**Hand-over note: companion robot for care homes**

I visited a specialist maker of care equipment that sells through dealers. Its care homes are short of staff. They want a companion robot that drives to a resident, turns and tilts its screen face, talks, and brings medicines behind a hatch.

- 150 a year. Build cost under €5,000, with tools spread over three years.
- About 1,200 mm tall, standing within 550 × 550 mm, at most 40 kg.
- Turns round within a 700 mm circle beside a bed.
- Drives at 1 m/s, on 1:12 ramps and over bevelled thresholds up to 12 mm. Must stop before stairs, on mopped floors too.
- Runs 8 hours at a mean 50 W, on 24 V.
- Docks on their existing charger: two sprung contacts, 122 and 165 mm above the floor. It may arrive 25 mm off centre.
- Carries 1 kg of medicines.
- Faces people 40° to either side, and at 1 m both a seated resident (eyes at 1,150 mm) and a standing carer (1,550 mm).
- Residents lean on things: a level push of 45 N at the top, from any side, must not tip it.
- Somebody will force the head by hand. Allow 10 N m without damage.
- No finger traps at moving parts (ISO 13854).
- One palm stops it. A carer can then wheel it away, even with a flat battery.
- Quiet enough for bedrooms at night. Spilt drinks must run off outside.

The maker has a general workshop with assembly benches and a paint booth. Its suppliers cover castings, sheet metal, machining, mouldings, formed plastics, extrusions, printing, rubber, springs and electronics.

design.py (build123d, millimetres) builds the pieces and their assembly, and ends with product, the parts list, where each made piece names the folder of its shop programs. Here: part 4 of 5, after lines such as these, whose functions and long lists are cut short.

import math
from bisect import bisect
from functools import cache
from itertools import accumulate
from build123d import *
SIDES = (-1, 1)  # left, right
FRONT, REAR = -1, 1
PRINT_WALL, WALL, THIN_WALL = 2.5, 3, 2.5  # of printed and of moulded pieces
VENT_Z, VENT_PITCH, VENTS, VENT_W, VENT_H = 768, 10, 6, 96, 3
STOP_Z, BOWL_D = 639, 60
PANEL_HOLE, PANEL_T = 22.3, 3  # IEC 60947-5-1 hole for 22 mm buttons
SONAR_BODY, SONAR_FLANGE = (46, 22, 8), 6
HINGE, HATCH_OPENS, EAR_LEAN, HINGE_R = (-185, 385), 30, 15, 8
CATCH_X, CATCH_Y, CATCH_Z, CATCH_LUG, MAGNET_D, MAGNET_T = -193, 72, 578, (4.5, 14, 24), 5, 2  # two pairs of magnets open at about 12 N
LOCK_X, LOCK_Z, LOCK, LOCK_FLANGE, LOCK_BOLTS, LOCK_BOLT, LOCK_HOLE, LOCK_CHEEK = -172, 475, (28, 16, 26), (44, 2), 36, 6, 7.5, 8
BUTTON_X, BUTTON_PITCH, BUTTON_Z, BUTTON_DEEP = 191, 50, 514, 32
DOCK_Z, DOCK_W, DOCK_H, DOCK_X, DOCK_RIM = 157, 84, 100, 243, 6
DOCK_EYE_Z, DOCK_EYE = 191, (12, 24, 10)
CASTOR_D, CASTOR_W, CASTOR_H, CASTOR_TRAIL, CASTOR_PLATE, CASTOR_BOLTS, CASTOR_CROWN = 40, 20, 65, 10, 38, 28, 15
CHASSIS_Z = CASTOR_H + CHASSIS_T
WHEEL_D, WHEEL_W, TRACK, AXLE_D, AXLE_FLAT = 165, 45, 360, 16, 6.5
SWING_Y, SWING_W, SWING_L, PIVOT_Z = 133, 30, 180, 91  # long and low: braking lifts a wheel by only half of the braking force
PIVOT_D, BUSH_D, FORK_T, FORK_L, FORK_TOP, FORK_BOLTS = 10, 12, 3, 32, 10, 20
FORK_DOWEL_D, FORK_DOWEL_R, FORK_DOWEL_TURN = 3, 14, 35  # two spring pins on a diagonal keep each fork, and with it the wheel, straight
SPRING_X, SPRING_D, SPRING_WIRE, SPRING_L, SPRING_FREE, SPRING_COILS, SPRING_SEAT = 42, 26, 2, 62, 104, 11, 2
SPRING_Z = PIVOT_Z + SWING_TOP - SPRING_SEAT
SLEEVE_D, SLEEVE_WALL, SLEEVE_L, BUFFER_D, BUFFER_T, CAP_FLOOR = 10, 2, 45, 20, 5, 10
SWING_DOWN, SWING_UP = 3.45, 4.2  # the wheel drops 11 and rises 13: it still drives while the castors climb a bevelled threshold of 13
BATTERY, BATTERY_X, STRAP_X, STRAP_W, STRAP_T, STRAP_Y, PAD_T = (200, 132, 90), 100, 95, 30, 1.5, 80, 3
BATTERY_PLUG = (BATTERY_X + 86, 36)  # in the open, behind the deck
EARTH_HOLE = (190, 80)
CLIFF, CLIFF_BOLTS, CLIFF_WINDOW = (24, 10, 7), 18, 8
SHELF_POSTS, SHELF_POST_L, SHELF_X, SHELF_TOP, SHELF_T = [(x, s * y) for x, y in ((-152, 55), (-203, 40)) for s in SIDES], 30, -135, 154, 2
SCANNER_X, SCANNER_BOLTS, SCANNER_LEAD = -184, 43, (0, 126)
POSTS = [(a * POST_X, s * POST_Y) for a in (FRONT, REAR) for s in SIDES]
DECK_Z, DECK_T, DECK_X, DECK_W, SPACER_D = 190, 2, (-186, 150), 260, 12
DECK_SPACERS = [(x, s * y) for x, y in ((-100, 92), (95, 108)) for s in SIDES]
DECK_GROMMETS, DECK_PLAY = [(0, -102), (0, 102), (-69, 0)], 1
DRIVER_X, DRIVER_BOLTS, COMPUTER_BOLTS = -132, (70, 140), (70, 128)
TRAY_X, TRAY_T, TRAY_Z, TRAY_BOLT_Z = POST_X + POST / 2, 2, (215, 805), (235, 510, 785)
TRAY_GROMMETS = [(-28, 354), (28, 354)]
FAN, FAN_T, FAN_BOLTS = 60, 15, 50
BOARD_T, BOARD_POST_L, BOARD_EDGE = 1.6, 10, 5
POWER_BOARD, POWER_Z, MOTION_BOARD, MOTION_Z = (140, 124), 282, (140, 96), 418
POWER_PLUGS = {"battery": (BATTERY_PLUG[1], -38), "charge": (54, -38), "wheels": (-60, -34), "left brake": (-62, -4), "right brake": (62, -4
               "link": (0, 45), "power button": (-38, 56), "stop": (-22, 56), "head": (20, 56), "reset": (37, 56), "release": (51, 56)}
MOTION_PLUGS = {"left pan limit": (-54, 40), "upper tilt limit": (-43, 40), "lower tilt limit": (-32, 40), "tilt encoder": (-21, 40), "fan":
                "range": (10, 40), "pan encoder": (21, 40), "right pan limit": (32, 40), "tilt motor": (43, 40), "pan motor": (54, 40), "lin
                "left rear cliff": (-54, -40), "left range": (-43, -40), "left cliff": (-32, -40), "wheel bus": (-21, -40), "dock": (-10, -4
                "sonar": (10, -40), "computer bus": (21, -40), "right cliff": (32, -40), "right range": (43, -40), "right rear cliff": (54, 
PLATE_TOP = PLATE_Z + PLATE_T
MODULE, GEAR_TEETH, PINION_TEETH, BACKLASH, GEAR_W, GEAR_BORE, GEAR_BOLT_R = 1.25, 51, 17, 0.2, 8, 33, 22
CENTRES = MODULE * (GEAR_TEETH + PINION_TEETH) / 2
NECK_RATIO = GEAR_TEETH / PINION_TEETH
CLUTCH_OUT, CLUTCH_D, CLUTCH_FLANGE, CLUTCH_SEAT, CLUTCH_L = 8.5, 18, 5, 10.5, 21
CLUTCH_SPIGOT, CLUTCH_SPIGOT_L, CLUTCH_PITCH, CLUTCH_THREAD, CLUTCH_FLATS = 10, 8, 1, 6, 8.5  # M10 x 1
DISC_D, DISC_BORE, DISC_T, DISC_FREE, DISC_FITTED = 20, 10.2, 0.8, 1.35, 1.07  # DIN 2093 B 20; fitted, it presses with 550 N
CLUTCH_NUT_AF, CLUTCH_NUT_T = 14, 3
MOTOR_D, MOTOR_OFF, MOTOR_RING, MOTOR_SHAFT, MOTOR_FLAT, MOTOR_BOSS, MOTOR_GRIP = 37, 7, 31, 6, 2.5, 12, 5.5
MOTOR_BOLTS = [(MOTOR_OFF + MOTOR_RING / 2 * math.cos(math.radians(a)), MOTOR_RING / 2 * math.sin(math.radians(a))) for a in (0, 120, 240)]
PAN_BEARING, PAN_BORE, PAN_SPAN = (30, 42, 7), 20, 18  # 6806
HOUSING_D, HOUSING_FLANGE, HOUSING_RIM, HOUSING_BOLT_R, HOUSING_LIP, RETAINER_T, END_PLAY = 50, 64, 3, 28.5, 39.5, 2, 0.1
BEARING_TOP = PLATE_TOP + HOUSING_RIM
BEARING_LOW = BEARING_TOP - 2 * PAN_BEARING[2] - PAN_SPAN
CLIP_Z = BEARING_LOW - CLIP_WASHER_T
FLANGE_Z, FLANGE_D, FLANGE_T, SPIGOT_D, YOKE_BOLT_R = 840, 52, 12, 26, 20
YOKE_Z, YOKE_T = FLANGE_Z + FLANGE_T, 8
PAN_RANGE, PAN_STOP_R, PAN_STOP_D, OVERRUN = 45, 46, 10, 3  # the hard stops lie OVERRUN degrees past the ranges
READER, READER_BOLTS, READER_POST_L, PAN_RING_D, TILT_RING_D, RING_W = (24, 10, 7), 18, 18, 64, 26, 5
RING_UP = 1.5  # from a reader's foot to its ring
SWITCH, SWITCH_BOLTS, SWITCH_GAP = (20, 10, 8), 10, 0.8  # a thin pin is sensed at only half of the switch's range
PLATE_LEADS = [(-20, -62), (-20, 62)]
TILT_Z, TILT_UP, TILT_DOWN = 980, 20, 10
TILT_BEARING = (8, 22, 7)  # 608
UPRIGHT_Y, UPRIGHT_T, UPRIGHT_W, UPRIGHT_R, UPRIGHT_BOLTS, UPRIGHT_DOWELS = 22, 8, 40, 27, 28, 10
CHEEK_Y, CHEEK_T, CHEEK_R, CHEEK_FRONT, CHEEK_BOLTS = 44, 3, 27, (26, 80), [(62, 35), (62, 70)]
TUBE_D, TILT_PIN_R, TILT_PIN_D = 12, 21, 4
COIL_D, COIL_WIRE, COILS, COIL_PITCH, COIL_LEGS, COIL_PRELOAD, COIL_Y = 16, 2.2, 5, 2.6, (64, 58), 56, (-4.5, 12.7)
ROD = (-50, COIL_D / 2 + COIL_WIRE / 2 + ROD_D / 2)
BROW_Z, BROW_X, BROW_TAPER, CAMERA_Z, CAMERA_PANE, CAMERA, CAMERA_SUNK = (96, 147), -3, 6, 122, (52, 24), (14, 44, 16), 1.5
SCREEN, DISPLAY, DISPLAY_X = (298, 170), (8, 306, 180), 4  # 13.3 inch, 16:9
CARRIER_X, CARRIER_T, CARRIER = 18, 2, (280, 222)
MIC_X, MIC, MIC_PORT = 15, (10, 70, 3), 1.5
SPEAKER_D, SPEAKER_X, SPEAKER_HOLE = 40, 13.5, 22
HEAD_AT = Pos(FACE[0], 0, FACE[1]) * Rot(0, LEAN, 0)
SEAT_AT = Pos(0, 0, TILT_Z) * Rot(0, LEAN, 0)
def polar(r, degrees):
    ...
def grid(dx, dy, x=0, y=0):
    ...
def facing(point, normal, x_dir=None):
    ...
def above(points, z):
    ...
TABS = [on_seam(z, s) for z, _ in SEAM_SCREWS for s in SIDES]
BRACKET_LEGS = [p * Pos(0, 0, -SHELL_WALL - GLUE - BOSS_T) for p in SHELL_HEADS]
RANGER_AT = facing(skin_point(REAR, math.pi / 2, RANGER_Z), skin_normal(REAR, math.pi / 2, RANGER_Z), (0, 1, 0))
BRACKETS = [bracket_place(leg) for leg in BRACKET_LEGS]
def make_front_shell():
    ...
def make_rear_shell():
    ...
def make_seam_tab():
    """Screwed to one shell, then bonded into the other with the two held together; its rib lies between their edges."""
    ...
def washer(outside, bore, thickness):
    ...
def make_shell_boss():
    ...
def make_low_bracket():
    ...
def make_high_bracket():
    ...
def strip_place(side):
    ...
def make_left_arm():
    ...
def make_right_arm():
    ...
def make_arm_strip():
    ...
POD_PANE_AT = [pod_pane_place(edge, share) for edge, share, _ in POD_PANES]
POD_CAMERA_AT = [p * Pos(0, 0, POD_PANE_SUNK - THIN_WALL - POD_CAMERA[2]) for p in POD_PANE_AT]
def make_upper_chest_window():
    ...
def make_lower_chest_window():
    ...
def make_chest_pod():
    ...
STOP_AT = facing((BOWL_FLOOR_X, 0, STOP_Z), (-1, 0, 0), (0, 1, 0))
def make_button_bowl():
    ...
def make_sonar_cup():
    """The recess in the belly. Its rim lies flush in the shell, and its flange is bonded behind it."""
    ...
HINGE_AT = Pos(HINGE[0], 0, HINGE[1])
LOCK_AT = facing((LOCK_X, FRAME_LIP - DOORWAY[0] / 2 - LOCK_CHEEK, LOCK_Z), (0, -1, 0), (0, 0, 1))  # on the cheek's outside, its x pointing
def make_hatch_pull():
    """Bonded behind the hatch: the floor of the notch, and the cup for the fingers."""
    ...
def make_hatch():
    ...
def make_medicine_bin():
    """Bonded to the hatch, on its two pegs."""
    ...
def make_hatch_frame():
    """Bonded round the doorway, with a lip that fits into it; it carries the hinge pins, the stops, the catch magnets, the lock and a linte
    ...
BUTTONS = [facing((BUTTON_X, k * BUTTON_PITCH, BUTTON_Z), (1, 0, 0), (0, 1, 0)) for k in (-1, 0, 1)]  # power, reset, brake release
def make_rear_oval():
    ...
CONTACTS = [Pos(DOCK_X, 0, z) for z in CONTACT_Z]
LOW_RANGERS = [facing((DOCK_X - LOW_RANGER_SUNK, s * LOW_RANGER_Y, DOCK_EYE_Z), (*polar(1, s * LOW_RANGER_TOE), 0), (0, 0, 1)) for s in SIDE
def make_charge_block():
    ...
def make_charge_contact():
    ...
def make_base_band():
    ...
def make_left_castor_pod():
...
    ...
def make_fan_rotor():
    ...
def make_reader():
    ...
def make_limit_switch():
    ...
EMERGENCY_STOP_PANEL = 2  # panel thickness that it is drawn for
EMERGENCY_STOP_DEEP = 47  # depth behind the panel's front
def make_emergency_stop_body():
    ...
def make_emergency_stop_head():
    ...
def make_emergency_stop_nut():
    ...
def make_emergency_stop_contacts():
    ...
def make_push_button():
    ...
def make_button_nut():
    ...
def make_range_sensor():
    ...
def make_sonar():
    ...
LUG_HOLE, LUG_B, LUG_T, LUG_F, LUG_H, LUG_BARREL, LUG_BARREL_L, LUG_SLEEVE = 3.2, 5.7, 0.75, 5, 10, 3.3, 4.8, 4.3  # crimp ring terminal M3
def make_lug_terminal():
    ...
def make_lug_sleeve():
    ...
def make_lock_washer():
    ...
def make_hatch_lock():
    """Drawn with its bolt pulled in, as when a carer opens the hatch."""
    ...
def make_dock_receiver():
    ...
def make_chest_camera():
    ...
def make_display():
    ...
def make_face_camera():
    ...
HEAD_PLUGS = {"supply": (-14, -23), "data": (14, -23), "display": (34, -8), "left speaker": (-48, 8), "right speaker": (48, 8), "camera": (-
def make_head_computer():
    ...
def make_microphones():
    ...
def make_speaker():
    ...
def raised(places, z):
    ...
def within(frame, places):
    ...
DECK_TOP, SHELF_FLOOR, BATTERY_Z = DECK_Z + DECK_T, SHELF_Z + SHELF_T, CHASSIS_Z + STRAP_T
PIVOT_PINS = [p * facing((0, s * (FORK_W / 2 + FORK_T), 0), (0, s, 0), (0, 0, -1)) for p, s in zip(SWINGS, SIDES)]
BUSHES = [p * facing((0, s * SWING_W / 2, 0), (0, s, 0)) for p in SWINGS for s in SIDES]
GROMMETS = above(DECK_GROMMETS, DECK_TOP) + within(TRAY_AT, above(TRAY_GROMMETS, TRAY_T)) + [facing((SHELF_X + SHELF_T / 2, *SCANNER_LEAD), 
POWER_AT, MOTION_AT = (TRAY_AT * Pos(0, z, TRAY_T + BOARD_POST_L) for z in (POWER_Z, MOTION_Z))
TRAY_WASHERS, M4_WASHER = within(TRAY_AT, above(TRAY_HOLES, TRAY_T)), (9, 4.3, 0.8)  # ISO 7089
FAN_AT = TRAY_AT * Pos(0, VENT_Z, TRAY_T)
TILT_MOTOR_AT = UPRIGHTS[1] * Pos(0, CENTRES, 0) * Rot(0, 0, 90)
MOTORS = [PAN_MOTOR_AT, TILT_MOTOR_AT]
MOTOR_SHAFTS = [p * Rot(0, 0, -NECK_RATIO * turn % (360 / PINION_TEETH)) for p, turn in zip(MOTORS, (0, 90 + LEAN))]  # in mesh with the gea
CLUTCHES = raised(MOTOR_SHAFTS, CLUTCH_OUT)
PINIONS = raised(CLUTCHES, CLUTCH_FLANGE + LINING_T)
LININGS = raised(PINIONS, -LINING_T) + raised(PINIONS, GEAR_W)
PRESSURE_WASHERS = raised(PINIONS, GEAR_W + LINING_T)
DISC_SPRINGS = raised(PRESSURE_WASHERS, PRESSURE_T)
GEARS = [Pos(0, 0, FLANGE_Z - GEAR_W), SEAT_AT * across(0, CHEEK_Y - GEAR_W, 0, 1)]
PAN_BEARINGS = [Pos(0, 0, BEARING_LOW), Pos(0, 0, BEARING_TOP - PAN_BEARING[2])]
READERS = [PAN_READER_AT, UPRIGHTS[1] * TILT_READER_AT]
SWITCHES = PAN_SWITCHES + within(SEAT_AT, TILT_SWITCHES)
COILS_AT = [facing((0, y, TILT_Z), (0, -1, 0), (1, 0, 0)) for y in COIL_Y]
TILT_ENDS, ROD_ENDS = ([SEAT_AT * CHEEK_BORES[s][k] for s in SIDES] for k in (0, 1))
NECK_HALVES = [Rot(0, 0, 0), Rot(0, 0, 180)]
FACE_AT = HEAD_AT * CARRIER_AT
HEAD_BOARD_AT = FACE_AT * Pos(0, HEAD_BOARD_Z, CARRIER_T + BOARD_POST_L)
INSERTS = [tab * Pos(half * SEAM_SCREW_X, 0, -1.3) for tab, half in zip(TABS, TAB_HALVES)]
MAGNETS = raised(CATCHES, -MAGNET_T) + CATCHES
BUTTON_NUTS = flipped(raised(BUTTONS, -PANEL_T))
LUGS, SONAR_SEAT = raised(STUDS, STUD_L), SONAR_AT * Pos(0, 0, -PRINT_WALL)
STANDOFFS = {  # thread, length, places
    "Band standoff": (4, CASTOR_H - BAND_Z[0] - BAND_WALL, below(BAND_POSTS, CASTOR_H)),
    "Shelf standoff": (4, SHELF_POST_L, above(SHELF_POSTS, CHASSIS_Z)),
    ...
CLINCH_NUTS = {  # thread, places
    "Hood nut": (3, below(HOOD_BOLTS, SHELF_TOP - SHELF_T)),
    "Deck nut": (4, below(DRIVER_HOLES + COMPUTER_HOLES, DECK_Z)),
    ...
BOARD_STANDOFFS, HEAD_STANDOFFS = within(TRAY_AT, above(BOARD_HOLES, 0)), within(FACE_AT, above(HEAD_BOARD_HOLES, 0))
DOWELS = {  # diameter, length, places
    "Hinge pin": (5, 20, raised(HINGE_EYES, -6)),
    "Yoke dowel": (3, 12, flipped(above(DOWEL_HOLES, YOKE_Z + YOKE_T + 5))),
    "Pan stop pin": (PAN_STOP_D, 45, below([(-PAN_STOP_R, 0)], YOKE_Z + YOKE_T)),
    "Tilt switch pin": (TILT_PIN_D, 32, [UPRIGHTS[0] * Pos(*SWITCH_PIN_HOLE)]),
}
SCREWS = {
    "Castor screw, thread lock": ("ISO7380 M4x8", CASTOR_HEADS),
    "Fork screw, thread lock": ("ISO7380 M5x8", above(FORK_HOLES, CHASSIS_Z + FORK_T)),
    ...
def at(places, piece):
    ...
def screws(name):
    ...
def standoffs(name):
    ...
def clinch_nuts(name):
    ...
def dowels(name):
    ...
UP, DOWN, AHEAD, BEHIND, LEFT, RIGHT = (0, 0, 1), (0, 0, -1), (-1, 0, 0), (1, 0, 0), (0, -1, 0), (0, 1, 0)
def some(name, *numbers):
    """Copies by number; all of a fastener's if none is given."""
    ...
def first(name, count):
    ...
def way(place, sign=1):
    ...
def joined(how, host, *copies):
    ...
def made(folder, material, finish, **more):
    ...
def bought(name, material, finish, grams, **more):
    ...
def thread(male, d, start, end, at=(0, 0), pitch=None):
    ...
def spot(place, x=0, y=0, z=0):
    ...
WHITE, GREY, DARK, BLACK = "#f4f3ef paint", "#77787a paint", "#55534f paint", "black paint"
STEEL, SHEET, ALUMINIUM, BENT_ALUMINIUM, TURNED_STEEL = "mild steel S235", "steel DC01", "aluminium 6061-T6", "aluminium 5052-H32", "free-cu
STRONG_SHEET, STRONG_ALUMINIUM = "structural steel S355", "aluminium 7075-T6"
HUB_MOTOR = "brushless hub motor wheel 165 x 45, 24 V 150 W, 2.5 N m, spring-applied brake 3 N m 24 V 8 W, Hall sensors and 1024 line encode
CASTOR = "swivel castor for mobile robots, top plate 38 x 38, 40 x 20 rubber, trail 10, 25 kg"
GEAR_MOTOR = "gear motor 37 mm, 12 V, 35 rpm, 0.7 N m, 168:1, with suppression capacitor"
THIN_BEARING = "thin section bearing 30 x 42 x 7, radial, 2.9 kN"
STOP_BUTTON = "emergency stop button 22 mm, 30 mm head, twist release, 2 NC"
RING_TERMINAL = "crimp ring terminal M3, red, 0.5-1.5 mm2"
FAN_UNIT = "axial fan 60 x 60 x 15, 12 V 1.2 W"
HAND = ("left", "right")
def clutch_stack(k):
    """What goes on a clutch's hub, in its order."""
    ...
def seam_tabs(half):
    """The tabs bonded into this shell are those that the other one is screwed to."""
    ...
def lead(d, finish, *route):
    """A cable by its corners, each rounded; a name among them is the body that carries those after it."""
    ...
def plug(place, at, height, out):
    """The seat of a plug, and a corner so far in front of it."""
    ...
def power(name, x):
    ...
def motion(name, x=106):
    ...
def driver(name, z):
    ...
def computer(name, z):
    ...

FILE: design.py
def head(name, out=16):
    return plug(HEAD_BOARD_AT, HEAD_PLUGS[name], BOARD_T + SOCKET[2], out)[::-1]


def to_window(name, z):
    """From the motion board up the back of the tray, to its lower window."""
    return [*motion(name), (106, MOTION_PLUGS[name][0], z)]


def through_tray(name, y, x):
    """From the motion board down and through a grommet."""
    return [*motion(name), (106, y, TRAY_GROMMETS[0][1]), (x, y, TRAY_GROMMETS[0][1])]


def through_neck(k, z):
    """One of six side by side in the pan shaft."""
    x, y = polar(5.5, 60 * k)
    return [(x, y, z), (x, y, 700), "neck", (x, y, 885)]


def over_tilt(y):
    """A slack loop behind and over the tilt motor."""
    return [(26, y, 925), (26, y, 960), (42, y, 1030), "head", (12, y, 1090)]


def tilt_limit(name, k, y, z, switch):
    end = SEAT_AT * TILT_SWITCHES[switch] * Pos(SWITCH[0] / 2, 0, SWITCH[2] / 2)
    return lead(2.5, "grey", *to_window(name, z), *through_neck(k, z), *over_tilt(y), (-35, y, 1090), (-52 - 9 * switch, -51, 1082), spot(end, 9 + 9 * switch), spot(end))


def pan_limit(name, side, z):
    start, hole = spot(PAN_SWITCHES[side < 0], 0, -side * SWITCH[1] / 2, SWITCH[2] / 2), PLATE_LEADS[side > 0]
    return lead(2.5, "grey", *to_window(name, z), (hole[0] - 3, side * 40, z), (hole[0] - 3, hole[1], 740), (hole[0] - 3, hole[1], start[2]), start)


def front_cliff(name, side):
    x, y, z, end = DECK_GROMMETS[2][0] - 2, side * 4.5, SCANNER_LEAD[1], [spot(FRONT_CLIFFS[side > 0], -side * (CLIFF[0] / 2 + out), 0, CLIFF[2] / 2) for out in (12, 0)]
    return lead(2.5, "grey", *through_tray(name, side * 31, x), (x, y, 280), (x, y, z), (SHELF_X - 13, y, z), (SHELF_X - 13, side * 90, z), *end)


def rear_cliff(name, side):
    return lead(2.5, "grey", *motion(name, 150), *[(*REAR_CLIFF_AT[side > 0], z) for z in (220, CHASSIS_Z + CLIFF[2])])


def low_ranger(name, side):
    return lead(2.5, "grey", *motion(name, 150), *[spot(LOW_RANGERS[side > 0], 0, 0, z) for z in (-28, -14)])


def hub_lead(name, side):
    y, end, z = DECK_GROMMETS[side > 0][1], side * (TRACK / 2 + AXLE_END), WHEEL_D / 2
    return lead(5, "black", f"{name} swing arm", (0, end, z), (0, y, z), "frame", (-26, y, 135), (0, y, 165), (0, y, 262), (driver(f"{name} motor", 262)[0][0], y, 262),
                *driver(f"{name} motor", 262))


def brake_lead(name, side):
    """Out of the axle and through the deck beside the motor's cable."""
    y, end, z, (seat, out) = DECK_GROMMETS[side > 0][1], side * (TRACK / 2 + AXLE_END), WHEEL_D / 2, power(f"{name} brake", 112)
    return lead(3, "red", f"{name} swing arm", (4.5, end, z), (4.5, y, z), "frame", (-21, y, 135), (4.5, y, 165), (4.5, y, out[2]), (out[0], y, out[2]), out, seat)


def chest_camera(name, back, y, z):
    return lead(3, "black", spot(back), spot(back, 0, 0, -16), (-165, y, z), (-30, y, z), (-30, y, 300), *computer(name, 300))


def charge_lead(contact, y, x):
    """From the barrel of its ring terminal up to the power board."""
    start, bend = (spot(LUGS[contact], along, 0, LUG_BARREL / 2) for along in (LUG_F + LUG_BARREL_L - 0.8, 68 + 12 * contact))
    seat, out = power("charge", x)
    return lead(3, "red" if contact else "black", start, bend, (x, out[1] + y, out[2]), (seat[0], seat[1] + y, seat[2]))


def button_lead(name, place):
    return lead(3, "black", *power(name, 122), (122, place.position.Y, BUTTON_Z), spot(place, 0, 0, -BUTTON_DEEP))


def speaker_leads(name, ear):
    return [lead(1.5, colour, "head", *[spot(HEAD_AT * ear, s * 2, 0, z) for z in (SPEAKER_X - 9, -25)], *[Vector(p) + Vector(0, 0, s * 2) for p in head(name)])
            for s, colour in zip(SIDES, ("black", "red"))]


EARTH_PAD = spot(POWER_AT, POWER_BOARD[0] / 2 - BOARD_EDGE, BOARD_EDGE - POWER_BOARD[1] / 2 + 3, BOARD_T)
STOP_END, RANGER_END = (STOP_AT * Pos(0, 0, -EMERGENCY_STOP_DEEP)).position, RANGER_AT * Pos(0, 0, -14)
MOTOR_ENDS = [p * Pos(MOTOR_OFF, s * 11, -63.3) for p, s in zip(MOTORS, (1, 1))]

# Rails, all from the power board and the battery (20 to 29.4 V):
#   24 V drive (20 A fuse, 15 A peak), through two 30 A relays in series: wheel driver
#   24 V hold (2 A fuse), from between the relays through the release button's closed contact and the stop button: the relays' coils, the two wheel
#     brakes (0.33 A each), and the resistor that charges the driver's capacitors before the second relay closes (behind a 0.2 A resettable fuse)
#   24 V release (2 A fuse), straight from the battery through the release button: the two wheel brakes
#   24 V on (5 A fuse), through the power button: the next two converters, which cut out at 22 V and so leave charge for the release
#   12 V (converter, 3 A; 2 A drawn, and 0.6 A more while the hatch lock is released): navigation computer with scanner and depth cameras;
#     by the link cable the fan, the hatch lock and the motion board
#   12 V head (converter, 3 A; 2 A drawn): head computer with display, speakers, camera and microphones
#   12 V neck (converter, 3 A, from 24 V drive by a 3 A fuse; 1.5 A a motor at most), by the link cable: the two bridges on the motion board
#   5 V (converter on the motion board, 1 A): motion controller, encoders, limit switches, cliff, range, ultrasonic and dock sensors
# The power button latches; the reset and release buttons spring back.
# Hub motors with their Hall sensors and encoders: wheel driver, one cable each; it slows them in normal running and takes its orders over RS485.
# Wheel brakes: a plug and a cable each on the power board. Their springs apply them at a stop, when parked, switched off or flat.
# While the release button is held, both relays are out and the brakes are lifted: a carer can wheel it away, stopped, faulty, switched off or flat.
# Pan and tilt motors: a bridge each on the motion board. Their encoders, the four limit switches, the four cliff sensors, the three range sensors,
# the ultrasonic sensor, the dock receiver, the hatch lock and the fan have a plug and a cable each on that board. Scanner and depth cameras: USB on the navigation
# computer; face camera and microphones: USB on the head computer, which has Ethernet to it through the pan shaft.
# Either contact of the stop button alone cuts the drives and applies the brakes. The first drops the first relay and the brakes' feed; the second
# drops the second relay, the charging resistor's feed and the brakes' return. The computers stay on. The motion controller reads both contacts
# and the voltage behind each relay; after the reset button it starts again only if all four had fallen.
# A green lead ties the power board's ground to the chassis.
# On each board only leads with the same pin-out have the same JST plug. Power board: power button NV 2, computers VH 2, brakes XH 2, reset XH 3,
# stop XH 4, release XH 5. Motion board: fan PH 2, hatch lock VH 2, sensors PH 3, RS485 PH 4, neck motors XH 2. The link cable has XH 13 at both ends.
# A cable of several cores is drawn as one, without its plugs, lugs and ties
CABLES = [
    lead(7, "red", (*BATTERY_PLUG, BATTERY_Z + BATTERY[2] + 4), *power("battery", BATTERY_PLUG[0])[::-1]),
    lead(7, "red", *power("wheels", 126), (126, -116, 248), (-91.5, -116, 278), *driver("supply", 278)),
    lead(4, "red", *power("computer", 112), (112, -100, 320), (42, -100, 320), *computer("supply", 320)),
    lead(6, "black", *power("link", 114), *motion("link", 114)[::-1]),
    lead(5, "red", *power("head", 134), (134, POWER_PLUGS["head"][0], 500), *through_neck(3, 500), *over_tilt(-3), *head("supply", 30)),
    lead(5, "blue", *computer("head", 440)[::-1], *through_neck(2, 600), *over_tilt(4), *head("data", 30)),
    lead(4, "yellow", *power("stop", 134), *[(x, POWER_PLUGS["stop"][0], STOP_Z) for x in (134, -60)], (-90, 5, STOP_Z), STOP_END + Vector(0, 5, 0)),
    button_lead("power button", BUTTONS[0]), button_lead("reset", BUTTONS[1]), button_lead("release", BUTTONS[2]),
    charge_lead(0, -2.5, 214), charge_lead(1, 2.5, 206),
    lead(2.5, "green", EARTH_PAD, (EARTH_HOLE[0] - 5, *EARTH_PAD[1:]), (EARTH_HOLE[0] - 5, EARTH_HOLE[1], CHASSIS_Z)),
    *[route(name, side) for route in (hub_lead, brake_lead) for name, side in zip(HAND, SIDES)],
    lead(3, "grey", *through_tray("wheel bus", -25, -50), (-91.5, 16, TRAY_GROMMETS[0][1]), *driver("bus", 300)[1:]),
    lead(3, "grey", *through_tray("computer bus", 25, 42), computer("bus", 300)[1]),
    lead(3.5, "black", (SCANNER_X + 28, *SCANNER_LEAD), (-65.5, *SCANNER_LEAD), (-65.5, 0, 272), *computer("scanner", 272)),
    chest_camera("upper camera", POD_CAMERA_AT[0], 3, 765), chest_camera("lower camera", POD_CAMERA_AT[1], -3, 730),
    *[route(f"{name} {sensor}", side) for route, sensor in ((front_cliff, "cliff"), (rear_cliff, "rear cliff"), (low_ranger, "range")) for name, side in zip(HAND, SIDES)],
    lead(2.5, "grey", *motion("dock", 150), (205, -8, DOCK_EYE_Z), (DOCK_X - DOCK_EYE[0], -8, DOCK_EYE_Z)),
    lead(2.5, "grey", *motion("sonar"), *[(x, TRAY_GROMMETS[1][0], TRAY_GROMMETS[1][1] + 4) for x in (106, -120)], *[spot(SONAR_SEAT, 0, 0, -SONAR_BODY[2] - out) for out in (25, 0)]),
    lead(2.5, "red", *motion("hatch lock"), *[(x, TRAY_GROMMETS[0][0], TRAY_GROMMETS[0][1] + 4) for x in (106, LOCK_X + 42)],
         *[spot(LOCK_AT, up, -back, 14) for up, back in ((TRAY_GROMMETS[0][1] + 4 - LOCK_Z, 42), (0, 42), (0, LOCK[1] / 2))]),
    lead(2.5, "grey", *to_window("range", 620), spot(RANGER_END, 0, 0, -16), spot(RANGER_END)),
    lead(2.5, "black", *to_window("fan", 680), *[(85, MOTION_PLUGS["fan"][0], z) for z in (710, VENT_Z - FAN / 2)]),
    lead(3, "black", *to_window("pan motor", 510), (*spot(MOTOR_ENDS[0])[:2], 510), spot(MOTOR_ENDS[0])),
    lead(3, "grey", *to_window("pan encoder", 525), (-17, 40, 525), (-17, 59, 740), (-17, 59, spot(PAN_READER_AT, 0, 0, 3.5)[2]), spot(PAN_READER_AT, 0, READER[1] / 2, 3.5)),
    pan_limit("left pan limit", -1, 540), pan_limit("right pan limit", 1, 540),

    lead(3, "black", *to_window("tilt motor", 555), *through_neck(0, 555), (33, 0, 930), (33, 0, 965), (33, -39.5, 1000), *[(x, -39.5, TILT_Z + CENTRES + MOTOR_OFF) for x in (33, 12.5)]),
    lead(3, "grey", *to_window("tilt encoder", 570), *through_neck(1, 570), (0, 18.5, 925), spot(READERS[1], 0, -READER[1] / 2, 3.5)),
    tilt_limit("upper tilt limit", 4, -14, 520, 1), tilt_limit("lower tilt limit", 5, -9, 535, 0),
    lead(1, "orange", "head", spot(HEAD_AT, DISPLAY_X + DISPLAY[0], 100, 40), spot(HEAD_AT, 50, 100, 40), *head("display", 14)),
    lead(3, "black", "head", spot(HEAD_AT, BROW_X + WALL + CAMERA[0], -12, CAMERA_Z), spot(HEAD_AT, 52, -12, CAMERA_Z), *head("camera")),
    lead(2.5, "black", "head", spot(HEAD_AT * MIC_AT, MIC[0] / 2, 30, -WALL - 2), spot(HEAD_AT, 54, 30, 132), *head("microphones", 18.4)),
    *speaker_leads("left speaker", EARS[0]), *speaker_leads("right speaker", EARS[1]),
]

if __name__ == "__main__":
    assembly = Compound(children=[
        Pos(0, 0, CASTOR_H) * make_chassis_plate(),  # Chassis plate-1
        *at(CASTOR_AT, make_castor_plate()),  # Castor plate
        *at(CASTOR_FORKS, make_castor_fork()),  # Castor fork
        *at(CASTOR_FORKS, make_castor_wheel()),  # Castor wheel
        *at(SWINGS, make_pivot_fork()),  # Pivot fork
        *at([p * Rot(0, 0, FORK_DOWEL_TURN) for p in above(CHASSIS_DOWELS, CHASSIS_Z + FORK_T)], make_spring_pin()),  # Fork dowel
        *at(SWINGS, make_swing_arm()),  # Swing arm
        *at(BUSHES, make_bush()),  # Pivot bush
        *at(PIVOT_PINS, make_pivot_pin()),  # Pivot pin
        *at(raised(PIVOT_PINS, -PIN_GRIP - 1), make_e_clip()),  # Pivot clip
        *at([p * Pos(SWING_L, 0, CLAMP_Z) for p in SWINGS], make_axle_clamp()),  # Axle clamp
        *at(WHEELS, make_hub_stator()),  # Hub motor stator
        *at(WHEELS, make_hub_brake()),  # Hub motor brake
        *at(WHEELS, make_hub_rotor()),  # Hub motor rotor
        *at(WHEELS, make_tyre()),  # Tyre
        *at(above(SPRINGS, CHASSIS_Z) + above(SPRINGS, CHASSIS_Z + SLEEVE_L - BUFFER_T), make_buffer()),  # Buffer
        *at(above(SPRINGS, CHASSIS_Z), make_spring_sleeve()),  # Spring sleeve
        *at(above(SPRINGS, SPRING_Z), make_wheel_spring()),  # Wheel spring
        *at(above(SPRINGS, CHASSIS_Z + SLEEVE_L), make_spring_cap()),  # Spring cap
        Pos(0, 0, CHASSIS_Z) * make_battery_tray(),  # Battery tray-1
        Pos(BATTERY_X, 0, BATTERY_Z) * make_battery(),  # Battery-1
        Pos(STRAP_X, 0, BATTERY_Z) * make_battery_strap(),  # Battery strap-1
        Pos(STRAP_X, 0, BATTERY_Z + BATTERY[2] + PAD_T - 1) * make_battery_pad(),  # Battery pad-1
        *at(FRONT_CLIFFS + REAR_CLIFFS, make_cliff_sensor()),  # Cliff sensor
        *at(CLIFF_HOLDERS, make_cliff_holder()),  # Cliff holder
        Pos() * make_scanner_shelf(),  # Scanner shelf-1
        Pos(SCANNER_X, 0, SHELF_FLOOR) * make_scanner(),  # Laser scanner-1
        Pos(0, 0, SHELF_TOP) * make_scanner_hood(),  # Scanner hood-1
        *at(above(POSTS, CHASSIS_Z), make_frame_post()),  # Frame post
        *at(above(DECK_SPACERS, CHASSIS_Z), make_deck_spacer()),  # Deck spacer
        Pos(0, 0, DECK_Z) * make_deck(),  # Deck-1
        *at(GROMMETS, make_rubber_grommet_grommet()),  # Grommet
        Pos(DRIVER_X, 0, DECK_TOP) * make_wheel_driver(),  # Wheel driver-1
        Pos(0, 0, DECK_TOP) * make_navigation_computer(),  # Navigation computer-1
        *at(within(TRAY_AT, above(TRAY_HOLES, -POST_LIP)), make_slot_nut()),  # Slot nut
        TRAY_AT * make_board_tray(),  # Board tray-1
        POWER_AT * make_power_board(),  # Power board-1
        MOTION_AT * make_motion_board(),  # Motion board-1
        FAN_AT * make_fan_frame(),  # Fan frame-1
        FAN_AT * make_fan_rotor(),  # Fan rotor-1
        Pos() * make_neck_plate(),  # Neck plate-1
        Pos() * make_pan_housing(),  # Pan housing-1
        *at(PAN_BEARINGS, make_outer_ring(PAN_BEARING)),  # Pan bearing outer ring
        *at(PAN_BEARINGS, make_inner_ring(PAN_BEARING)),  # Pan bearing inner ring
        Pos(0, 0, BEARING_LOW + PAN_BEARING[2]) * make_bearing_spacer(),  # Bearing spacer-1
        Pos(0, 0, BEARING_LOW + PAN_BEARING[2]) * make_inner_spacer(),  # Inner spacer-1
        Pos(0, 0, BEARING_TOP + END_PLAY) * make_bearing_retainer(),  # Bearing retainer-1
        Pos() * make_pan_shaft(),  # Pan shaft-1
        Pos(0, 0, CLIP_Z) * make_circlip_washer(),  # Circlip washer-1
        Pos(0, 0, CLIP_Z - CIRCLIP_T - 0.05) * make_circlip(),  # Pan circlip-1
        *at(GEARS, make_neck_gear()),  # Neck gear
        *at(MOTORS, make_gear_motor()),  # Gear motor
        *at(MOTOR_SHAFTS, make_motor_shaft()),  # Gear motor shaft
        *at(CLUTCHES, make_clutch_hub()),  # Clutch hub
        *at(PINIONS, make_pinion()),  # Pinion
        *at(LININGS, make_clutch_lining()),  # Clutch lining
        *at(PRESSURE_WASHERS, make_pressure_washer()),  # Pressure washer
        *at(DISC_SPRINGS, make_disc_spring()),  # Clutch disc spring
        *at(raised(DISC_SPRINGS, DISC_FITTED), make_clutch_nut()),  # Clutch nut, thread lock
        Pos(0, 0, PLATE_TOP + READER_POST_L + RING_UP) * washer(PAN_RING_D, FLANGE_D + 0.05, RING_W),  # Pan encoder ring-1
        UPRIGHTS[1] * Pos(0, 0, -RING_UP - RING_W) * washer(TILT_RING_D, TUBE_D + 0.05, RING_W),  # Tilt encoder ring-1
        *at(READERS, make_reader()),  # Encoder reader
        *at(SWITCHES, make_limit_switch()),  # Limit switch
        Pos(0, 0, YOKE_Z) * make_yoke_base(),  # Yoke base-1
        UPRIGHTS[0] * make_idle_upright(),  # Idle upright-1
        UPRIGHTS[1] * make_drive_upright(),  # Drive upright-1
        *at(UPRIGHTS, make_outer_ring(TILT_BEARING)),  # Tilt bearing outer ring
        *at(UPRIGHTS, make_inner_ring(TILT_BEARING)),  # Tilt bearing inner ring
        UPRIGHTS[1] * Pos(0, 0, -TUBE_L) * make_tilt_tube(),  # Tilt tube-1
        *at(COILS_AT, make_tilt_spring()),  # Tilt spring
        *at(raised(UPRIGHTS, TILT_BEARING[2]), make_tilt_hub()),  # Tilt hub
        UPRIGHTS[0] * Pos(0, 0, CHEEK_Y - GEAR_W - UPRIGHT_Y - FELT_T) * make_friction_washer(),  # Friction washer-1
        SEAT_AT * across(0, -TILT_SHAFT_L / 2, 0, 1) * make_tilt_shaft(),  # Tilt shaft-1
        *at(TILT_ENDS + ROD_ENDS, washer(12, 4.3, 1)),  # Tilt shaft washer
        SEAT_AT * make_idle_cheek(),  # Idle cheek-1
        SEAT_AT * make_drive_cheek(),  # Drive cheek-1
        SEAT_AT * across(ROD[0], 0, ROD[1], 1) * make_spring_rod(),  # Spring rod-1
        UPRIGHTS[1] * Pos(*ANCHOR_HOLES[1], -(TUBE_L + ANCHOR_L) / 2) * make_anchor_rod(),  # Anchor rod-1
        Pos() * make_collar(),  # Collar-1
        *at(NECK_HALVES, make_neck_cover()),  # Neck cover
        Pos() * make_knuckle_guard(),  # Knuckle guard-1
        Pos() * make_front_guard(),  # Front guard-1
        FACE_AT * make_head_carrier(),  # Head carrier-1
        HEAD_AT * make_throat_liner(),  # Throat liner-1
        HEAD_AT * make_face_bezel(),  # Face bezel-1
        FACE_AT * Pos(0, 0, DISPLAY_X - CARRIER_X) * make_display(),  # Touch display-1
        *at(within(FACE_AT, above([(-30, 0), (30, 0)], 0)), make_display_pad()),  # Display pad
        HEAD_AT * CAMERA_PANE_AT * make_camera_window(),  # Camera window-1
        HEAD_AT * CAMERA_PANE_AT * Pos(0, 0, CAMERA_SUNK - WALL) * make_face_camera(),  # Face camera-1
        HEAD_BOARD_AT * make_head_computer(),  # Head computer-1
        HEAD_AT * make_rear_head_shell(),  # Rear head shell-1
        HEAD_AT * MIC_AT * Pos(0, 0, -WALL - MIC[2] - 0.05) * make_microphones(),  # Microphone array-1
        *at(within(HEAD_AT, EARS), make_ear()),  # Ear
        *at(within(HEAD_AT, raised(EARS, SPEAKER_X)), make_speaker()),  # Speaker
        *at(BRACKETS[:2], make_low_bracket()),  # Low shell bracket
        *at(BRACKETS[2:], make_high_bracket()),  # High shell bracket
        Pos() * make_base_band(),  # Base band-1
        Pos() * make_left_castor_pod(),  # Left castor pod-1
        Pos() * make_right_castor_pod(),  # Right castor pod-1
        Pos() * make_rear_shell(),  # Rear shell-1
        *at(BRACKET_LEGS, make_shell_boss()),  # Shell boss
        Pos() * make_left_arm(),  # Left arm panel-1
        Pos() * make_right_arm(),  # Right arm panel-1
        *at([strip_place(s) for s in SIDES], make_arm_strip()),  # Arm strip
        Pos() * make_rear_oval(),  # Rear oval-1
        BUTTONS[0] * make_push_button(),  # Power button-1
        BUTTONS[1] * make_push_button(),  # Reset button-1
        BUTTONS[2] * make_push_button(),  # Release button-1
        *at(BUTTON_NUTS, make_button_nut()),  # Button nut
        Pos() * make_charge_block(),  # Charge block-1
        *at(CONTACTS, make_charge_contact()),  # Charge contact
        *at(LUGS, make_lug_terminal()),  # Ring terminal
        *at(LUGS, make_lug_sleeve()),  # Ring terminal sleeve
        *at(raised(LUGS, LUG_T), make_lock_washer()),  # Terminal washer
        facing((DOCK_X - DOCK_EYE[0], 0, DOCK_EYE_Z), (1, 0, 0), (0, 1, 0)) * make_dock_receiver(),  # Dock receiver-1
        *at([RANGER_AT, *LOW_RANGERS], make_range_sensor()),  # Rear range sensor
        Pos() * make_front_shell(),  # Front shell-1
        *at(TABS, make_seam_tab()),  # Seam tab
        *at(INSERTS, make_insert()),  # Seam insert
        Pos() * make_chest_pod(),  # Chest pod-1
        POD_PANE_AT[0] * make_upper_chest_window(),  # Upper chest window-1
        POD_PANE_AT[1] * make_lower_chest_window(),  # Lower chest window-1
        *at(POD_CAMERA_AT, make_chest_camera()),  # Depth camera
        Pos() * make_button_bowl(),  # Button bowl-1
        STOP_AT * make_emergency_stop_body(),  # Emergency stop body-1
        STOP_AT * make_emergency_stop_head(),  # Emergency stop head-1
        STOP_AT * Pos(0, 0, EMERGENCY_STOP_PANEL - PANEL_T) * make_emergency_stop_nut(),  # Emergency stop nut-1
        STOP_AT * make_emergency_stop_contacts(),  # Emergency stop contacts-1
        Pos() * make_sonar_cup(),  # Sonar cup-1
        SONAR_SEAT * make_sonar(),  # Ultrasonic sensor-1
        Pos() * make_hatch_frame(),  # Hatch frame-1
        LOCK_AT * make_hatch_lock(),  # Hatch lock-1
        Pos() * make_medicine_bin(),  # Medicine bin-1
        Pos() * make_hatch(),  # Medicine hatch-1
        Pos() * make_hatch_pull(),  # Hatch pull-1
        *at(MAGNETS, make_magnet()),  # Catch magnet
        *standoffs("Band standoff"),  # Band standoff
        *standoffs("Shelf standoff"),  # Shelf standoff
        *at(BOARD_STANDOFFS, make_clinch_standoff()),  # Board standoff
        *at(HEAD_STANDOFFS, make_clinch_standoff()),  # Head standoff
        *standoffs("Reader standoff"),  # Reader standoff
        *standoffs("Head shell standoff"),  # Head shell standoff
        *standoffs("Contact stud"),  # Contact stud
        *clinch_nuts("Hood nut"),  # Hood nut
        *clinch_nuts("Deck nut"),  # Deck nut
        *clinch_nuts("Fan nut"),  # Fan nut
        *clinch_nuts("Bracket nut"),  # Bracket nut
        *clinch_nuts("Cheek nut"),  # Cheek nut
        *clinch_nuts("Head shell nut"),  # Head shell nut
        *dowels("Hinge pin"),  # Hinge pin
        *dowels("Yoke dowel"),  # Yoke dowel
        *dowels("Pan stop pin"),  # Pan stop pin
        *dowels("Tilt switch pin"),  # Tilt switch pin
        *screws("Castor screw, thread lock"),  # Castor screw, thread lock
        *screws("Fork screw, thread lock"),  # Fork screw, thread lock
        *screws("Axle clamp screw, thread lock"),  # Axle clamp screw, thread lock
        *screws("Spring screw, thread lock"),  # Spring screw, thread lock
        *screws("Strap screw"),  # Strap screw
        *screws("Earth screw"),  # Earth screw
        *screws("Cliff sensor screw"),  # Cliff sensor screw
        *screws("Front cliff screw"),  # Front cliff screw
        *screws("Cliff holder screw"),  # Cliff holder screw
        *screws("Scanner screw"),  # Scanner screw
        *screws("Shelf screw"),  # Shelf screw
        *screws("Hood screw"),  # Hood screw
        *screws("Post foot screw"),  # Post foot screw
        *screws("Post top screw"),  # Post top screw
        *screws("Spacer foot screw"),  # Spacer foot screw
        *screws("Deck screw"),  # Deck screw
        *screws("Unit screw"),  # Unit screw
        *at(TRAY_WASHERS, washer(*M4_WASHER)),  # Tray washer
        *screws("Tray screw"),  # Tray screw
        *screws("Board screw"),  # Board screw
        *screws("Fan screw"),  # Fan screw
        *screws("Bracket screw"),  # Bracket screw
        *screws("Band screw"),  # Band screw
        *screws("Shell screw"),  # Shell screw
        *screws("Seam screw"),  # Seam screw
        *screws("Arm screw"),  # Arm screw
        *screws("Lock screw"),  # Lock screw
        *screws("Contact screw"),  # Contact screw
        *screws("Terminal screw"),  # Terminal screw
        *screws("Collar screw"),  # Collar screw
        *screws("Housing screw"),  # Housing screw
        *screws("Motor screw, thread lock"),  # Motor screw, thread lock
        *screws("Pinion set screw, thread lock"),  # Pinion set screw, thread lock
        *screws("Gear screw, thread lock"),  # Gear screw, thread lock
        *screws("Reader screw"),  # Reader screw
        *screws("Switch screw"),  # Switch screw
        *screws("Yoke screw"),  # Yoke screw
        *screws("Upright screw"),  # Upright screw
        *screws("Tilt shaft screw, thread lock"),  # Tilt shaft screw, thread lock
        *screws("Spring rod screw, thread lock"),  # Spring rod screw, thread lock
        *screws("Anchor screw, thread lock"),  # Anchor screw, thread lock
        *screws("Neck cover screw"),  # Neck cover screw
        *screws("Cheek screw"),  # Cheek screw
        *screws("Bezel screw"),  # Bezel screw
        *screws("Liner screw"),  # Liner screw
        *screws("Head computer screw"),  # Head computer screw
        *screws("Head shell screw"),  # Head shell screw
    ])

    product = {
        "name": "Elderly care companion robot",
        "yearly": 150,
        "pieces": {
            "Front shell": made("front_shell", "ABS", WHITE),
            "Rear shell": made("rear_shell", "ABS", WHITE),
            "Base band": made("base_band", "ABS", GREY),
            "Left castor pod": made("left_castor_pod", "PA12", GREY),
            "Right castor pod": made("right_castor_pod", "PA12", GREY),
            "Left arm panel": made("left_arm", "ABS", WHITE),
            "Right arm panel": made("right_arm", "ABS", WHITE),
            "Arm strip": made("arm_strip", "acrylic", "#6b6b6b plastic"),
            "Seam tab": made("seam_tab", "PA12", "white plastic"),
            "Shell boss": made("shell_boss", "ABS", "white plastic"),
            "Low shell bracket": made("low_bracket", STRONG_SHEET, "zinc steel"),
            "High shell bracket": made("high_bracket", STRONG_SHEET, "zinc steel"),
            "Chest pod": made("chest_pod", "ABS", WHITE),
            "Upper chest window": made("upper_chest_window", "acrylic", "black plastic"),
            "Lower chest window": made("lower_chest_window", "acrylic", "black plastic"),
            "Button bowl": made("button_bowl", "PA12", "#cfcbca paint"),
            "Sonar cup": made("sonar_cup", "PA12", WHITE),
            "Medicine hatch": made("hatch", "ABS", WHITE),
            "Hatch pull": made("hatch_pull", "PA12", WHITE),
            "Medicine bin": made("medicine_bin", "ABS", "white plastic"),
            "Hatch frame": made("hatch_frame", "PA12", "white plastic"),
            "Rear oval": made("rear_oval", "PA12", "#45403a paint"),
            "Charge block": made("charge_block", "PA12", "#dcd9d2 paint"),
            "Charge contact": made("charge_contact", "brass C360", "brass"),
            "Collar": made("collar", "PA12", DARK),
            "Neck cover": made("neck_cover", "ABS", DARK),
            "Knuckle guard": made("knuckle_guard", "PA12", DARK),
            "Front guard": made("front_guard", "PA12", DARK),
            "Throat liner": made("throat_liner", "PA12", DARK),
            "Face bezel": made("face_bezel", "ABS", WHITE),
            "Rear head shell": made("rear_head_shell", "ABS", WHITE),
            "Ear": made("ear", "PA12", WHITE),
            "Camera window": made("camera_window", "acrylic", "black plastic"),
            "Chassis plate": made("chassis_plate", STEEL, BLACK),
            "Pivot fork": made("pivot_fork", STEEL, "zinc steel"),
            "Swing arm": made("swing_arm", ALUMINIUM, "aluminium"),
            "Axle clamp": made("axle_clamp", STEEL, "zinc steel"),
            "Pivot pin": made("pivot_pin", "stainless steel 303", "stainless steel"),
            "Spring sleeve": made("spring_sleeve", ALUMINIUM, "aluminium"),
            "Spring cap": made("spring_cap", ALUMINIUM, "aluminium"),
            "Wheel spring": made("wheel_spring", "spring steel", "blackened steel"),
            "Buffer": made("buffer", "rubber", "black rubber"),
            "Battery tray": made("battery_tray", SHEET, "zinc steel"),
            "Battery strap": made("battery_strap", SHEET, "zinc steel"),
            "Battery pad": made("battery_pad", "foam", "black"),
            "Scanner shelf": made("scanner_shelf", BENT_ALUMINIUM, BLACK),
            "Scanner hood": made("scanner_hood", "ABS", "black plastic"),
            "Cliff holder": made("cliff_holder", "PA12", BLACK),
            "Frame post": made("frame_post", "aluminium 6063-T6", "aluminium"),
            "Deck spacer": made("deck_spacer", ALUMINIUM, "aluminium"),
            "Deck": made("deck", SHEET, BLACK),
            "Board tray": made("board_tray", BENT_ALUMINIUM, "aluminium"),
            "Power board": made("power_board", "FR4", "green"),
            "Motion board": made("motion_board", "FR4", "green"),
            "Neck plate": made("neck_plate", ALUMINIUM, "aluminium"),
            "Pan housing": made("pan_housing", ALUMINIUM, "aluminium"),
            "Bearing spacer": made("bearing_spacer", ALUMINIUM, "aluminium"),
            "Inner spacer": made("inner_spacer", ALUMINIUM, "aluminium"),
            "Circlip washer": made("circlip_washer", ALUMINIUM, "aluminium"),
            "Bearing retainer": made("bearing_retainer", BENT_ALUMINIUM, "aluminium"),
            "Pan shaft": made("pan_shaft", STRONG_ALUMINIUM, "aluminium"),
            "Neck gear": made("neck_gear", "acetal (POM)", "white plastic"),
            "Pinion": made("pinion", TURNED_STEEL, "blackened steel"),
            "Clutch hub": made("clutch_hub", TURNED_STEEL, "blackened steel", threads=[thread(True, CLUTCH_SPIGOT, CLUTCH_L - CLUTCH_THREAD, CLUTCH_L, pitch=CLUTCH_PITCH)]),
            "Clutch lining": made("clutch_lining", "phosphor bronze", "bronze"),
            "Pressure washer": made("pressure_washer", "spring steel", "blackened steel"),
            "Yoke base": made("yoke_base", STRONG_ALUMINIUM, "aluminium"),
            "Idle upright": made("idle_upright", ALUMINIUM, "aluminium"),
            "Drive upright": made("drive_upright", ALUMINIUM, "aluminium"),
            "Tilt tube": made("tilt_tube", ALUMINIUM, "aluminium"),
            "Tilt hub": made("tilt_hub", ALUMINIUM, "aluminium"),
            "Tilt shaft": made("tilt_shaft", "stainless steel 303", "stainless steel"),
            "Tilt spring": made("tilt_spring", "spring steel", "blackened steel", flexible=True),
            "Friction washer": made("friction_washer", "felt", "grey"),
            "Spring rod": made("spring_rod", ALUMINIUM, "aluminium"),
            "Anchor rod": made("anchor_rod", ALUMINIUM, "aluminium"),
            "Idle cheek": made("idle_cheek", BENT_ALUMINIUM, "aluminium"),
            "Drive cheek": made("drive_cheek", BENT_ALUMINIUM, "aluminium"),
            "Head carrier": made("head_carrier", BENT_ALUMINIUM, "aluminium"),
            "Display pad": made("display_pad", "foam", "black"),
            "Castor plate": bought(CASTOR, "zinc steel", "zinc steel", 38),
            "Castor fork": bought(CASTOR, "zinc steel", "zinc steel", 66),
            "Castor wheel": bought(CASTOR, "rubber", "grey", 24),
            "Hub motor stator": bought(HUB_MOTOR, "steel", "steel", 1250),
            "Hub motor brake": bought(HUB_MOTOR, "steel", "steel", 400),
            "Hub motor rotor": bought(HUB_MOTOR, "aluminium", BLACK, 1050),
            "Tyre": bought(HUB_MOTOR, "rubber", "black rubber", 450),
            "Pivot bush": bought("flanged plain bush 10 x 12 x 10, flange 18, plastic", "filled pa6 with solid lubricant", "dark grey plastic", 0.7),
            "Pivot clip": {"bought": "DIN6799 8"},
            "Fork dowel": bought("slotted spring pin ISO 8752 3 x 10, heavy duty, 6.32 kN", "spring steel", "oiled spring steel", 0.326, flexible=True),
            "Battery": bought("lithium-ion battery pack 24 V 20 Ah, with protection board and thermistor", "ABS", "blue plastic", 3900),
            "Cliff sensor": bought("time-of-flight distance sensor 10 to 1300 mm, 100 Hz, 5 V, pulse output", "ABS", "black plastic", 4),
            "Laser scanner": bought("laser scanner 360 degrees, 12 m, 5 V 1.2 W, USB", "PC", "black plastic", 110,
                                    threads=[thread(False, 3, 0, 6, p) for p in grid(SCANNER_BOLTS, SCANNER_BOLTS)]),
            "Grommet": bought("rubber grommet for a 20 mm hole, 20 x 15, 2 mm panel", "rubber", "black rubber", 1.99, flexible=True),

            "Wheel driver": bought("dual hub motor driver 24 V, 2 x 15 A, RS485", "aluminium", BLACK, 430),
            "Navigation computer": bought("fanless computer 12 V 12 W, with inertial sensor", "aluminium", "aluminium", 650),
            "Slot nut": bought("T-slot nut for a 20 mm section, slot 6, M4, steel", "mild steel", "zinc steel", 2.5, threads=[thread(False, 4, 1, -3.6)]),
            "Fan frame": bought(FAN_UNIT, "PBT-GF30", "black plastic", 24),
            "Fan rotor": bought(FAN_UNIT, "PBT-GF30", "dark grey plastic", 17),
            "Pan bearing outer ring": bought(THIN_BEARING, "bearing steel", "ground steel", 15),
            "Pan bearing inner ring": bought(THIN_BEARING, "bearing steel", "ground steel", 10),
            "Tilt bearing outer ring": {"bought": "BEARING 608"},
            "Tilt bearing inner ring": {"bought": "BEARING 608"},
            "Pan circlip": bought("shaft circlip DIN 471 30 x 1.5, groove 28.6 x 1.6", "spring steel", "blackened spring steel", 3.2, flexible=True),
            "Gear motor": bought(GEAR_MOTOR, "steel", "zinc steel", 163, threads=[thread(False, 3, 0, -3, p) for p in MOTOR_BOLTS]),
            "Gear motor shaft": bought(GEAR_MOTOR, "steel", "steel", 7),
            "Clutch disc spring": bought("disc spring DIN 2093 B, 20 x 10.2 x 0.8, 748 N", "spring steel 51CrV4", "phosphated, dark grey", 1.46, flexible=True),
            "Clutch nut, thread lock": bought("thin panel nut M10x1, hexagon 14, 3 thick, brass", "brass", "nickel", 2.51,
                                              threads=[thread(False, CLUTCH_SPIGOT, 0, CLUTCH_NUT_T, pitch=CLUTCH_PITCH)]),
            "Pan encoder ring": bought("magnetic encoder ring 64, bore 52, absolute", "steel", "blackened steel", 30),
            "Tilt encoder ring": bought("magnetic encoder ring 26, bore 12, absolute", "steel", "blackened steel", 12),
            "Encoder reader": bought("absolute magnetic encoder reader 14 bit, 5 V, PWM output", "PBT-GF30", "black plastic", 4),
            "Limit switch": bought("inductive proximity limit switch 20 x 10 x 8, range 2.5 mm, 5 to 24 V", "PBT-GF30", "black plastic", 4),
            "Tilt shaft washer": bought("large washer ISO 7093 M4, 4.3 x 12 x 1", "mild steel", "zinc steel", 0.8),
            "Touch display": bought("13.3 inch touch display 1920 x 1080 with cover glass, 12 V 7 W", "glass", "#5f86d2 plastic", 720),
            "Face camera": bought("two-lens USB camera module 5 V", "ABS", "black plastic", 14),
            "Head computer": bought("single-board computer 12 V 8 W with display driver and 2 x 3 W amplifier", "FR4", "green", 130),
            "Microphone array": bought("four-microphone USB array 5 V", "FR4", "green", 8),
            "Speaker": bought("loudspeaker 40 x 9, 4 ohm, 3 W", "zinc steel", "black", 26),
            **{name: bought(f"{action} push button 22 mm, stainless, {contacts}, 30 V 5 A", "stainless steel", "stainless steel", 28, threads=[thread(True, 22, -14, 0, pitch=1)])
               for name, action, contacts in (("Power button", "latching", "1 NO"), ("Reset button", "momentary", "1 NO"), ("Release button", "momentary", "1 NO + 1 NC"))},
            "Button nut": bought("panel nut M22 x 1", "brass", "nickel", 4, threads=[thread(False, 22, 0, 3, pitch=1)]),
            "Emergency stop body": bought(STOP_BUTTON, "pa6", "black plastic", 14, threads=[thread(True, 22, -13, -0.5, pitch=1.5)]),
            "Emergency stop head": bought(STOP_BUTTON, "pa6", "#8e1f24 plastic", 9),
            "Emergency stop nut": bought(STOP_BUTTON, "pa6", "grey plastic", 4, threads=[thread(False, 22, -8, -2, pitch=1.5)]),
            "Emergency stop contacts": bought(STOP_BUTTON, "pa6", "grey plastic", 28),
            "Hatch lock": bought("solenoid bolt lock 12 V 0.6 A, locked without power, steel bolt 6, stroke 10", "steel", "zinc steel", 70),
            "Dock receiver": bought("infrared dock beacon receiver 5 V", "PC", "black plastic", 3),
            "Rear range sensor": bought("time-of-flight range sensor 8 mm, 60 degree field, 5 V", "PC", "black plastic", 2),
            "Ultrasonic sensor": bought("ultrasonic range sensor, two closed 16 mm transducers, 5 V, pulse output", "ABS", "white plastic", 14),
            "Ring terminal": bought(RING_TERMINAL, "copper, tinned", "tin", 0.42),
            "Ring terminal sleeve": bought(RING_TERMINAL, "pvc", "red plastic", 0.08),
            "Terminal washer": bought("spring lock washer DIN 127 B M3, 3.1 x 6.2 x 0.8", "spring steel", "zinc steel", 0.11),
            "Depth camera": bought("time-of-flight depth camera module 5 V, USB", "aluminium", "black plastic", 6),
            "Tray washer": {"bought": "ISO7089 M4"},
            "Seam insert": {"bought": "INSERT M4x6"},
            "Catch magnet": {"bought": f"MAGNET {MAGNET_D}x{MAGNET_T}"},
            **{name: bought(f"hexagon standoff M{m} x {length}, male-female, brass", "brass", "brass", round(m * m * length / 50, 1),
                            threads=[thread(True, m, 0, -6), thread(False, m, length, length - min(length - 2, 10))]) for name, (m, length, _) in STANDOFFS.items()},
            **{name: {"bought": f"STANDOFF M3x{TRAY_T + BOARD_POST_L}"} for name in ("Board standoff", "Head standoff")},
            **{name: {"bought": f"CLINCH M{m}"} for name, (m, _) in CLINCH_NUTS.items()},
            **{name: {"bought": f"ISO2338 {d}x{length}"} for name, (d, length, _) in DOWELS.items() if name != "Hinge pin"},
            "Hinge pin": bought("half-length grooved pin ISO 8745 5 x 20", "stainless steel", "stainless steel", 3),
            **{name: {"bought": size, **({"finish": "blackened steel"} if name in ("Shell screw", "Seam screw") else {})} for name, (size, _) in SCREWS.items()},
        },
        "bodies": {
            "frame": [],
            **{f"{side} swing arm": [f"Swing arm-{k}", *some("Pivot bush", 2 * k - 1, 2 * k), f"Axle clamp-{k}", f"Hub motor stator-{k}", f"Hub motor brake-{k}",
                                     *some("Axle clamp screw, thread lock", *range(4 * k - 3, 4 * k + 1))] for k, side in enumerate(HAND, 1)},
            **{f"{side} wheel": [f"Hub motor rotor-{k}", f"Tyre-{k}"] for k, side in enumerate(HAND, 1)},
            **{f"castor {part} {k}": [f"Castor {part}-{k}"] for part in ("fork", "wheel") for k in range(1, 5)},
            "neck": ["Pan shaft-1", *first("Pan bearing inner ring", 2), "Inner spacer-1", "Circlip washer-1", "Pan circlip-1",
                     "Neck gear-1", *first("Gear screw, thread lock", 4), "Pan encoder ring-1", "Yoke base-1",
                     *some("Yoke screw"), *some("Yoke dowel"), *some("Upright screw"), "Pan stop pin-1", "Idle upright-1", "Drive upright-1", *first("Tilt bearing outer ring", 2),
                     "Gear motor-2", *some("Motor screw, thread lock", 4, 5, 6), "Encoder reader-2", *some("Reader screw", 3, 4), "Tilt switch pin-1", "Anchor rod-1",
                     *some("Anchor screw, thread lock"), *first("Tilt spring", 2), *first("Neck cover", 2), "Knuckle guard-1", "Front guard-1", *some("Neck cover screw")],
            **{f"{axis} pinion": [f"Gear motor shaft-{k}", f"Clutch hub-{k}", f"Pinion set screw, thread lock-{k}", *clutch_stack(k)] for k, axis in enumerate(("pan", "tilt"), 1)},
            "head": ["Head carrier-1", "Idle cheek-1", "Drive cheek-1", *some("Cheek screw"), "Tilt shaft-1", *first("Tilt shaft washer", 4),
                     *some("Tilt shaft screw, thread lock"), *first("Tilt bearing inner ring", 2), "Tilt tube-1", "Tilt encoder ring-1", *first("Tilt hub", 2),
                     "Friction washer-1", "Neck gear-2", *some("Gear screw, thread lock", 5, 6, 7, 8), "Spring rod-1", *some("Spring rod screw, thread lock"),
                     *some("Limit switch", 3, 4), *some("Switch screw", 5, 6, 7, 8), "Face bezel-1", *some("Bezel screw"), "Touch display-1",
                     *first("Display pad", 2), "Camera window-1", "Face camera-1", "Head computer-1", *first("Head standoff", 4),
                     *some("Cheek nut"), *some("Head shell nut"), *some("Head computer screw"), "Throat liner-1", *some("Liner screw"), "Rear head shell-1",
                     *some("Head shell standoff"), *some("Head shell screw"), "Microphone array-1", *first("Ear", 2), *first("Speaker", 2)],
            "hatch": ["Medicine hatch-1", "Hatch pull-1", "Medicine bin-1", *first("Catch magnet", 2)],
        },
        "joins": [
            *[[f"Fork dowel-{k}", host, "press"] for k in range(1, 5) for host in ("Chassis plate-1", f"Pivot fork-{(k + 1) // 2}")],
            *[[f"Pivot bush-{k}", f"Swing arm-{(k + 1) // 2}", "press"] for k in range(1, 5)],
            *[[f"Buffer-{k}", "Chassis plate-1", "glue"] for k in (1, 2)], *[[f"Buffer-{k + 2}", f"Spring cap-{k}", "glue"] for k in (1, 2)],
            ["Battery pad-1", "Battery strap-1", "glue"],
            *joined("press", "Scanner shelf-1", *some("Hood nut")), *joined("press", "Deck-1", *some("Deck nut")),
            *joined("press", "Board tray-1", *first("Board standoff", len(BOARD_HOLES)), *some("Fan nut")),
            *joined("press", "Head carrier-1", *first("Head standoff", 4), *some("Cheek nut"), *some("Head shell nut")),
            *[[f"Bracket nut-{k}", bracket, "press"] for k, bracket in enumerate(first("Low shell bracket", 2) + first("High shell bracket", 2), 1)],
            *joined("snap", "Deck-1", *first("Grommet", 3)), *joined("snap", "Board tray-1", *some("Grommet", 4, 5)), ["Grommet-6", "Scanner shelf-1", "snap"],
            *joined("press", "Pan shaft-1", *first("Pan bearing inner ring", 2)), ["Pan encoder ring-1", "Pan shaft-1", "glue"], ["Tilt encoder ring-1", "Tilt tube-1", "glue"],
            *joined("press", "Yoke base-1", "Pan stop pin-1", *some("Yoke dowel")),
            *joined("press", "Idle upright-1", "Tilt bearing outer ring-1", "Tilt switch pin-1"), ["Tilt bearing outer ring-2", "Drive upright-1", "press"],
            ["Friction washer-1", "Tilt hub-1", "glue"], ["Knuckle guard-1", "Neck cover-1", "glue"], ["Front guard-1", "Neck cover-2", "glue"],
            *joined("glue", "Head carrier-1", *first("Display pad", 2)), *joined("glue", "Face bezel-1", "Camera window-1", "Face camera-1", "Microphone array-1"),
            *joined("glue", "Rear head shell-1", *first("Ear", 2)), *[[f"Speaker-{k}", f"Ear-{k}", "glue"] for k in (1, 2)],
            *joined("glue", "Base band-1", "Left castor pod-1", "Right castor pod-1"),
            *joined("glue", "Rear shell-1", *first("Shell boss", 4), "Rear oval-1", "Charge block-1", "Rear range sensor-1", *some("Seam tab", *seam_tabs(REAR))),
            ["Arm strip-1", "Left arm panel-1", "glue"], ["Arm strip-2", "Right arm panel-1", "glue"],
            *joined("glue", "Charge block-1", "Dock receiver-1", *some("Rear range sensor", 2, 3)),
            *joined("glue", "Front shell-1", "Chest pod-1", "Button bowl-1", "Sonar cup-1", "Hatch frame-1", *some("Seam tab", *seam_tabs(FRONT))),
            ["Ultrasonic sensor-1", "Sonar cup-1", "glue"], *[[f"Ring terminal sleeve-{k}", f"Ring terminal-{k}", "crimp"] for k in (1, 2)],
            *[[f"Seam insert-{k}", f"Seam tab-{k}", "press"] for k in range(1, len(TABS) + 1)],  # melted in with a hot tip
            *joined("glue", "Chest pod-1", "Upper chest window-1", "Lower chest window-1", *first("Depth camera", 2)),
            *joined("glue", "Medicine hatch-1", "Hatch pull-1", "Medicine bin-1", *first("Catch magnet", 2)), *joined("glue", "Hatch frame-1", *some("Catch magnet", 3, 4)),
            *joined("press", "Hatch frame-1", *some("Hinge pin")),
        ],
        "joints": [
            *[{"name": f"{side} spring", "type": "hinge", "on": "frame", "moves": f"{side} swing arm", "at": spot(p), "axis": LEFT, "range": [-SWING_DOWN, SWING_UP]}
              for side, p in zip(HAND, SWINGS)],
            *[{"name": f"{side} wheel", "type": "hinge", "on": f"{side} swing arm", "moves": f"{side} wheel", "at": spot(p), "axis": LEFT} for side, p in zip(HAND, WHEELS)],
            *[{"name": f"castor swivel {k}", "type": "hinge", "on": "frame", "moves": f"castor fork {k}", "at": spot(p), "axis": UP} for k, p in enumerate(CASTOR_AT, 1)],
            *[{"name": f"castor wheel {k}", "type": "hinge", "on": f"castor fork {k}", "moves": f"castor wheel {k}", "at": spot(p * CASTOR_AXLE), "axis": way(p * CASTOR_AXLE)}
              for k, p in enumerate(CASTOR_FORKS, 1)],
            # The neck's ranges are the controller's. Past them the pan stop pin meets the end of its slot, and the spring rod the uprights' horns.
            {"name": "head pan", "type": "hinge", "on": "frame", "moves": "neck", "at": [0, 0, BEARING_TOP], "axis": UP, "range": [-PAN_RANGE, PAN_RANGE]},
            {"name": "pan motor", "type": "hinge", "on": "frame", "moves": "pan pinion", "at": spot(PAN_MOTOR_AT), "axis": UP},
            {"name": "head tilt", "type": "hinge", "on": "neck", "moves": "head", "at": [0, 0, TILT_Z], "axis": RIGHT, "range": [-TILT_DOWN, TILT_UP]},
            {"name": "tilt motor", "type": "hinge", "on": "neck", "moves": "tilt pinion", "at": spot(TILT_MOTOR_AT), "axis": RIGHT},
            {"name": "hatch", "type": "hinge", "on": "frame", "moves": "hatch", "at": spot(HINGE_AT), "axis": LEFT, "range": [0, HATCH_OPENS],
             "holds_by": ["Catch magnet-1", "Catch magnet-3"]},  # the second pair of magnets holds it too
        ],
        "stops": [
            *[{"joint": f"{side} spring", "at": end, "between": [f"Swing arm-{k}", f"Buffer-{k + upper}"]}
              for k, side in enumerate(HAND, 1) for end, upper in ((-SWING_DOWN, 0), (SWING_UP, 2))],
            {"joint": "hatch", "at": 0, "between": ["Medicine hatch-1", "Hatch frame-1"]},
            {"joint": "hatch", "at": HATCH_OPENS, "between": ["Medicine bin-1", "Hatch frame-1"]},
        ],
        "couples": [{"follows": f"{axis} motor", "drive": f"head {axis}", "ratio": -NECK_RATIO, "between": [f"Pinion-{k}", f"Neck gear-{k}"]}
                    for k, axis in enumerate(("pan", "tilt"), 1)],
        "springs": [
            *[{"copy": f"Wheel spring-{k}", "from": [f"{side} swing arm", [*p, SPRING_Z]], "to": ["frame", [*p, SPRING_Z + SPRING_L]]}
              for k, (side, p) in enumerate(zip(HAND, SPRINGS), 1)],
            *[{"copy": f"Tilt spring-{k}", "from": ["neck", spot(p, COIL_D / 2, -COIL_LEGS[0])],
               "to": ["head", spot(p * Rot(0, 0, COIL_TURN), COIL_D / 2, COIL_LEGS[1], COIL_PITCH * COIL_TURN / 360)]} for k, p in enumerate(COILS_AT, 1)],
        ],
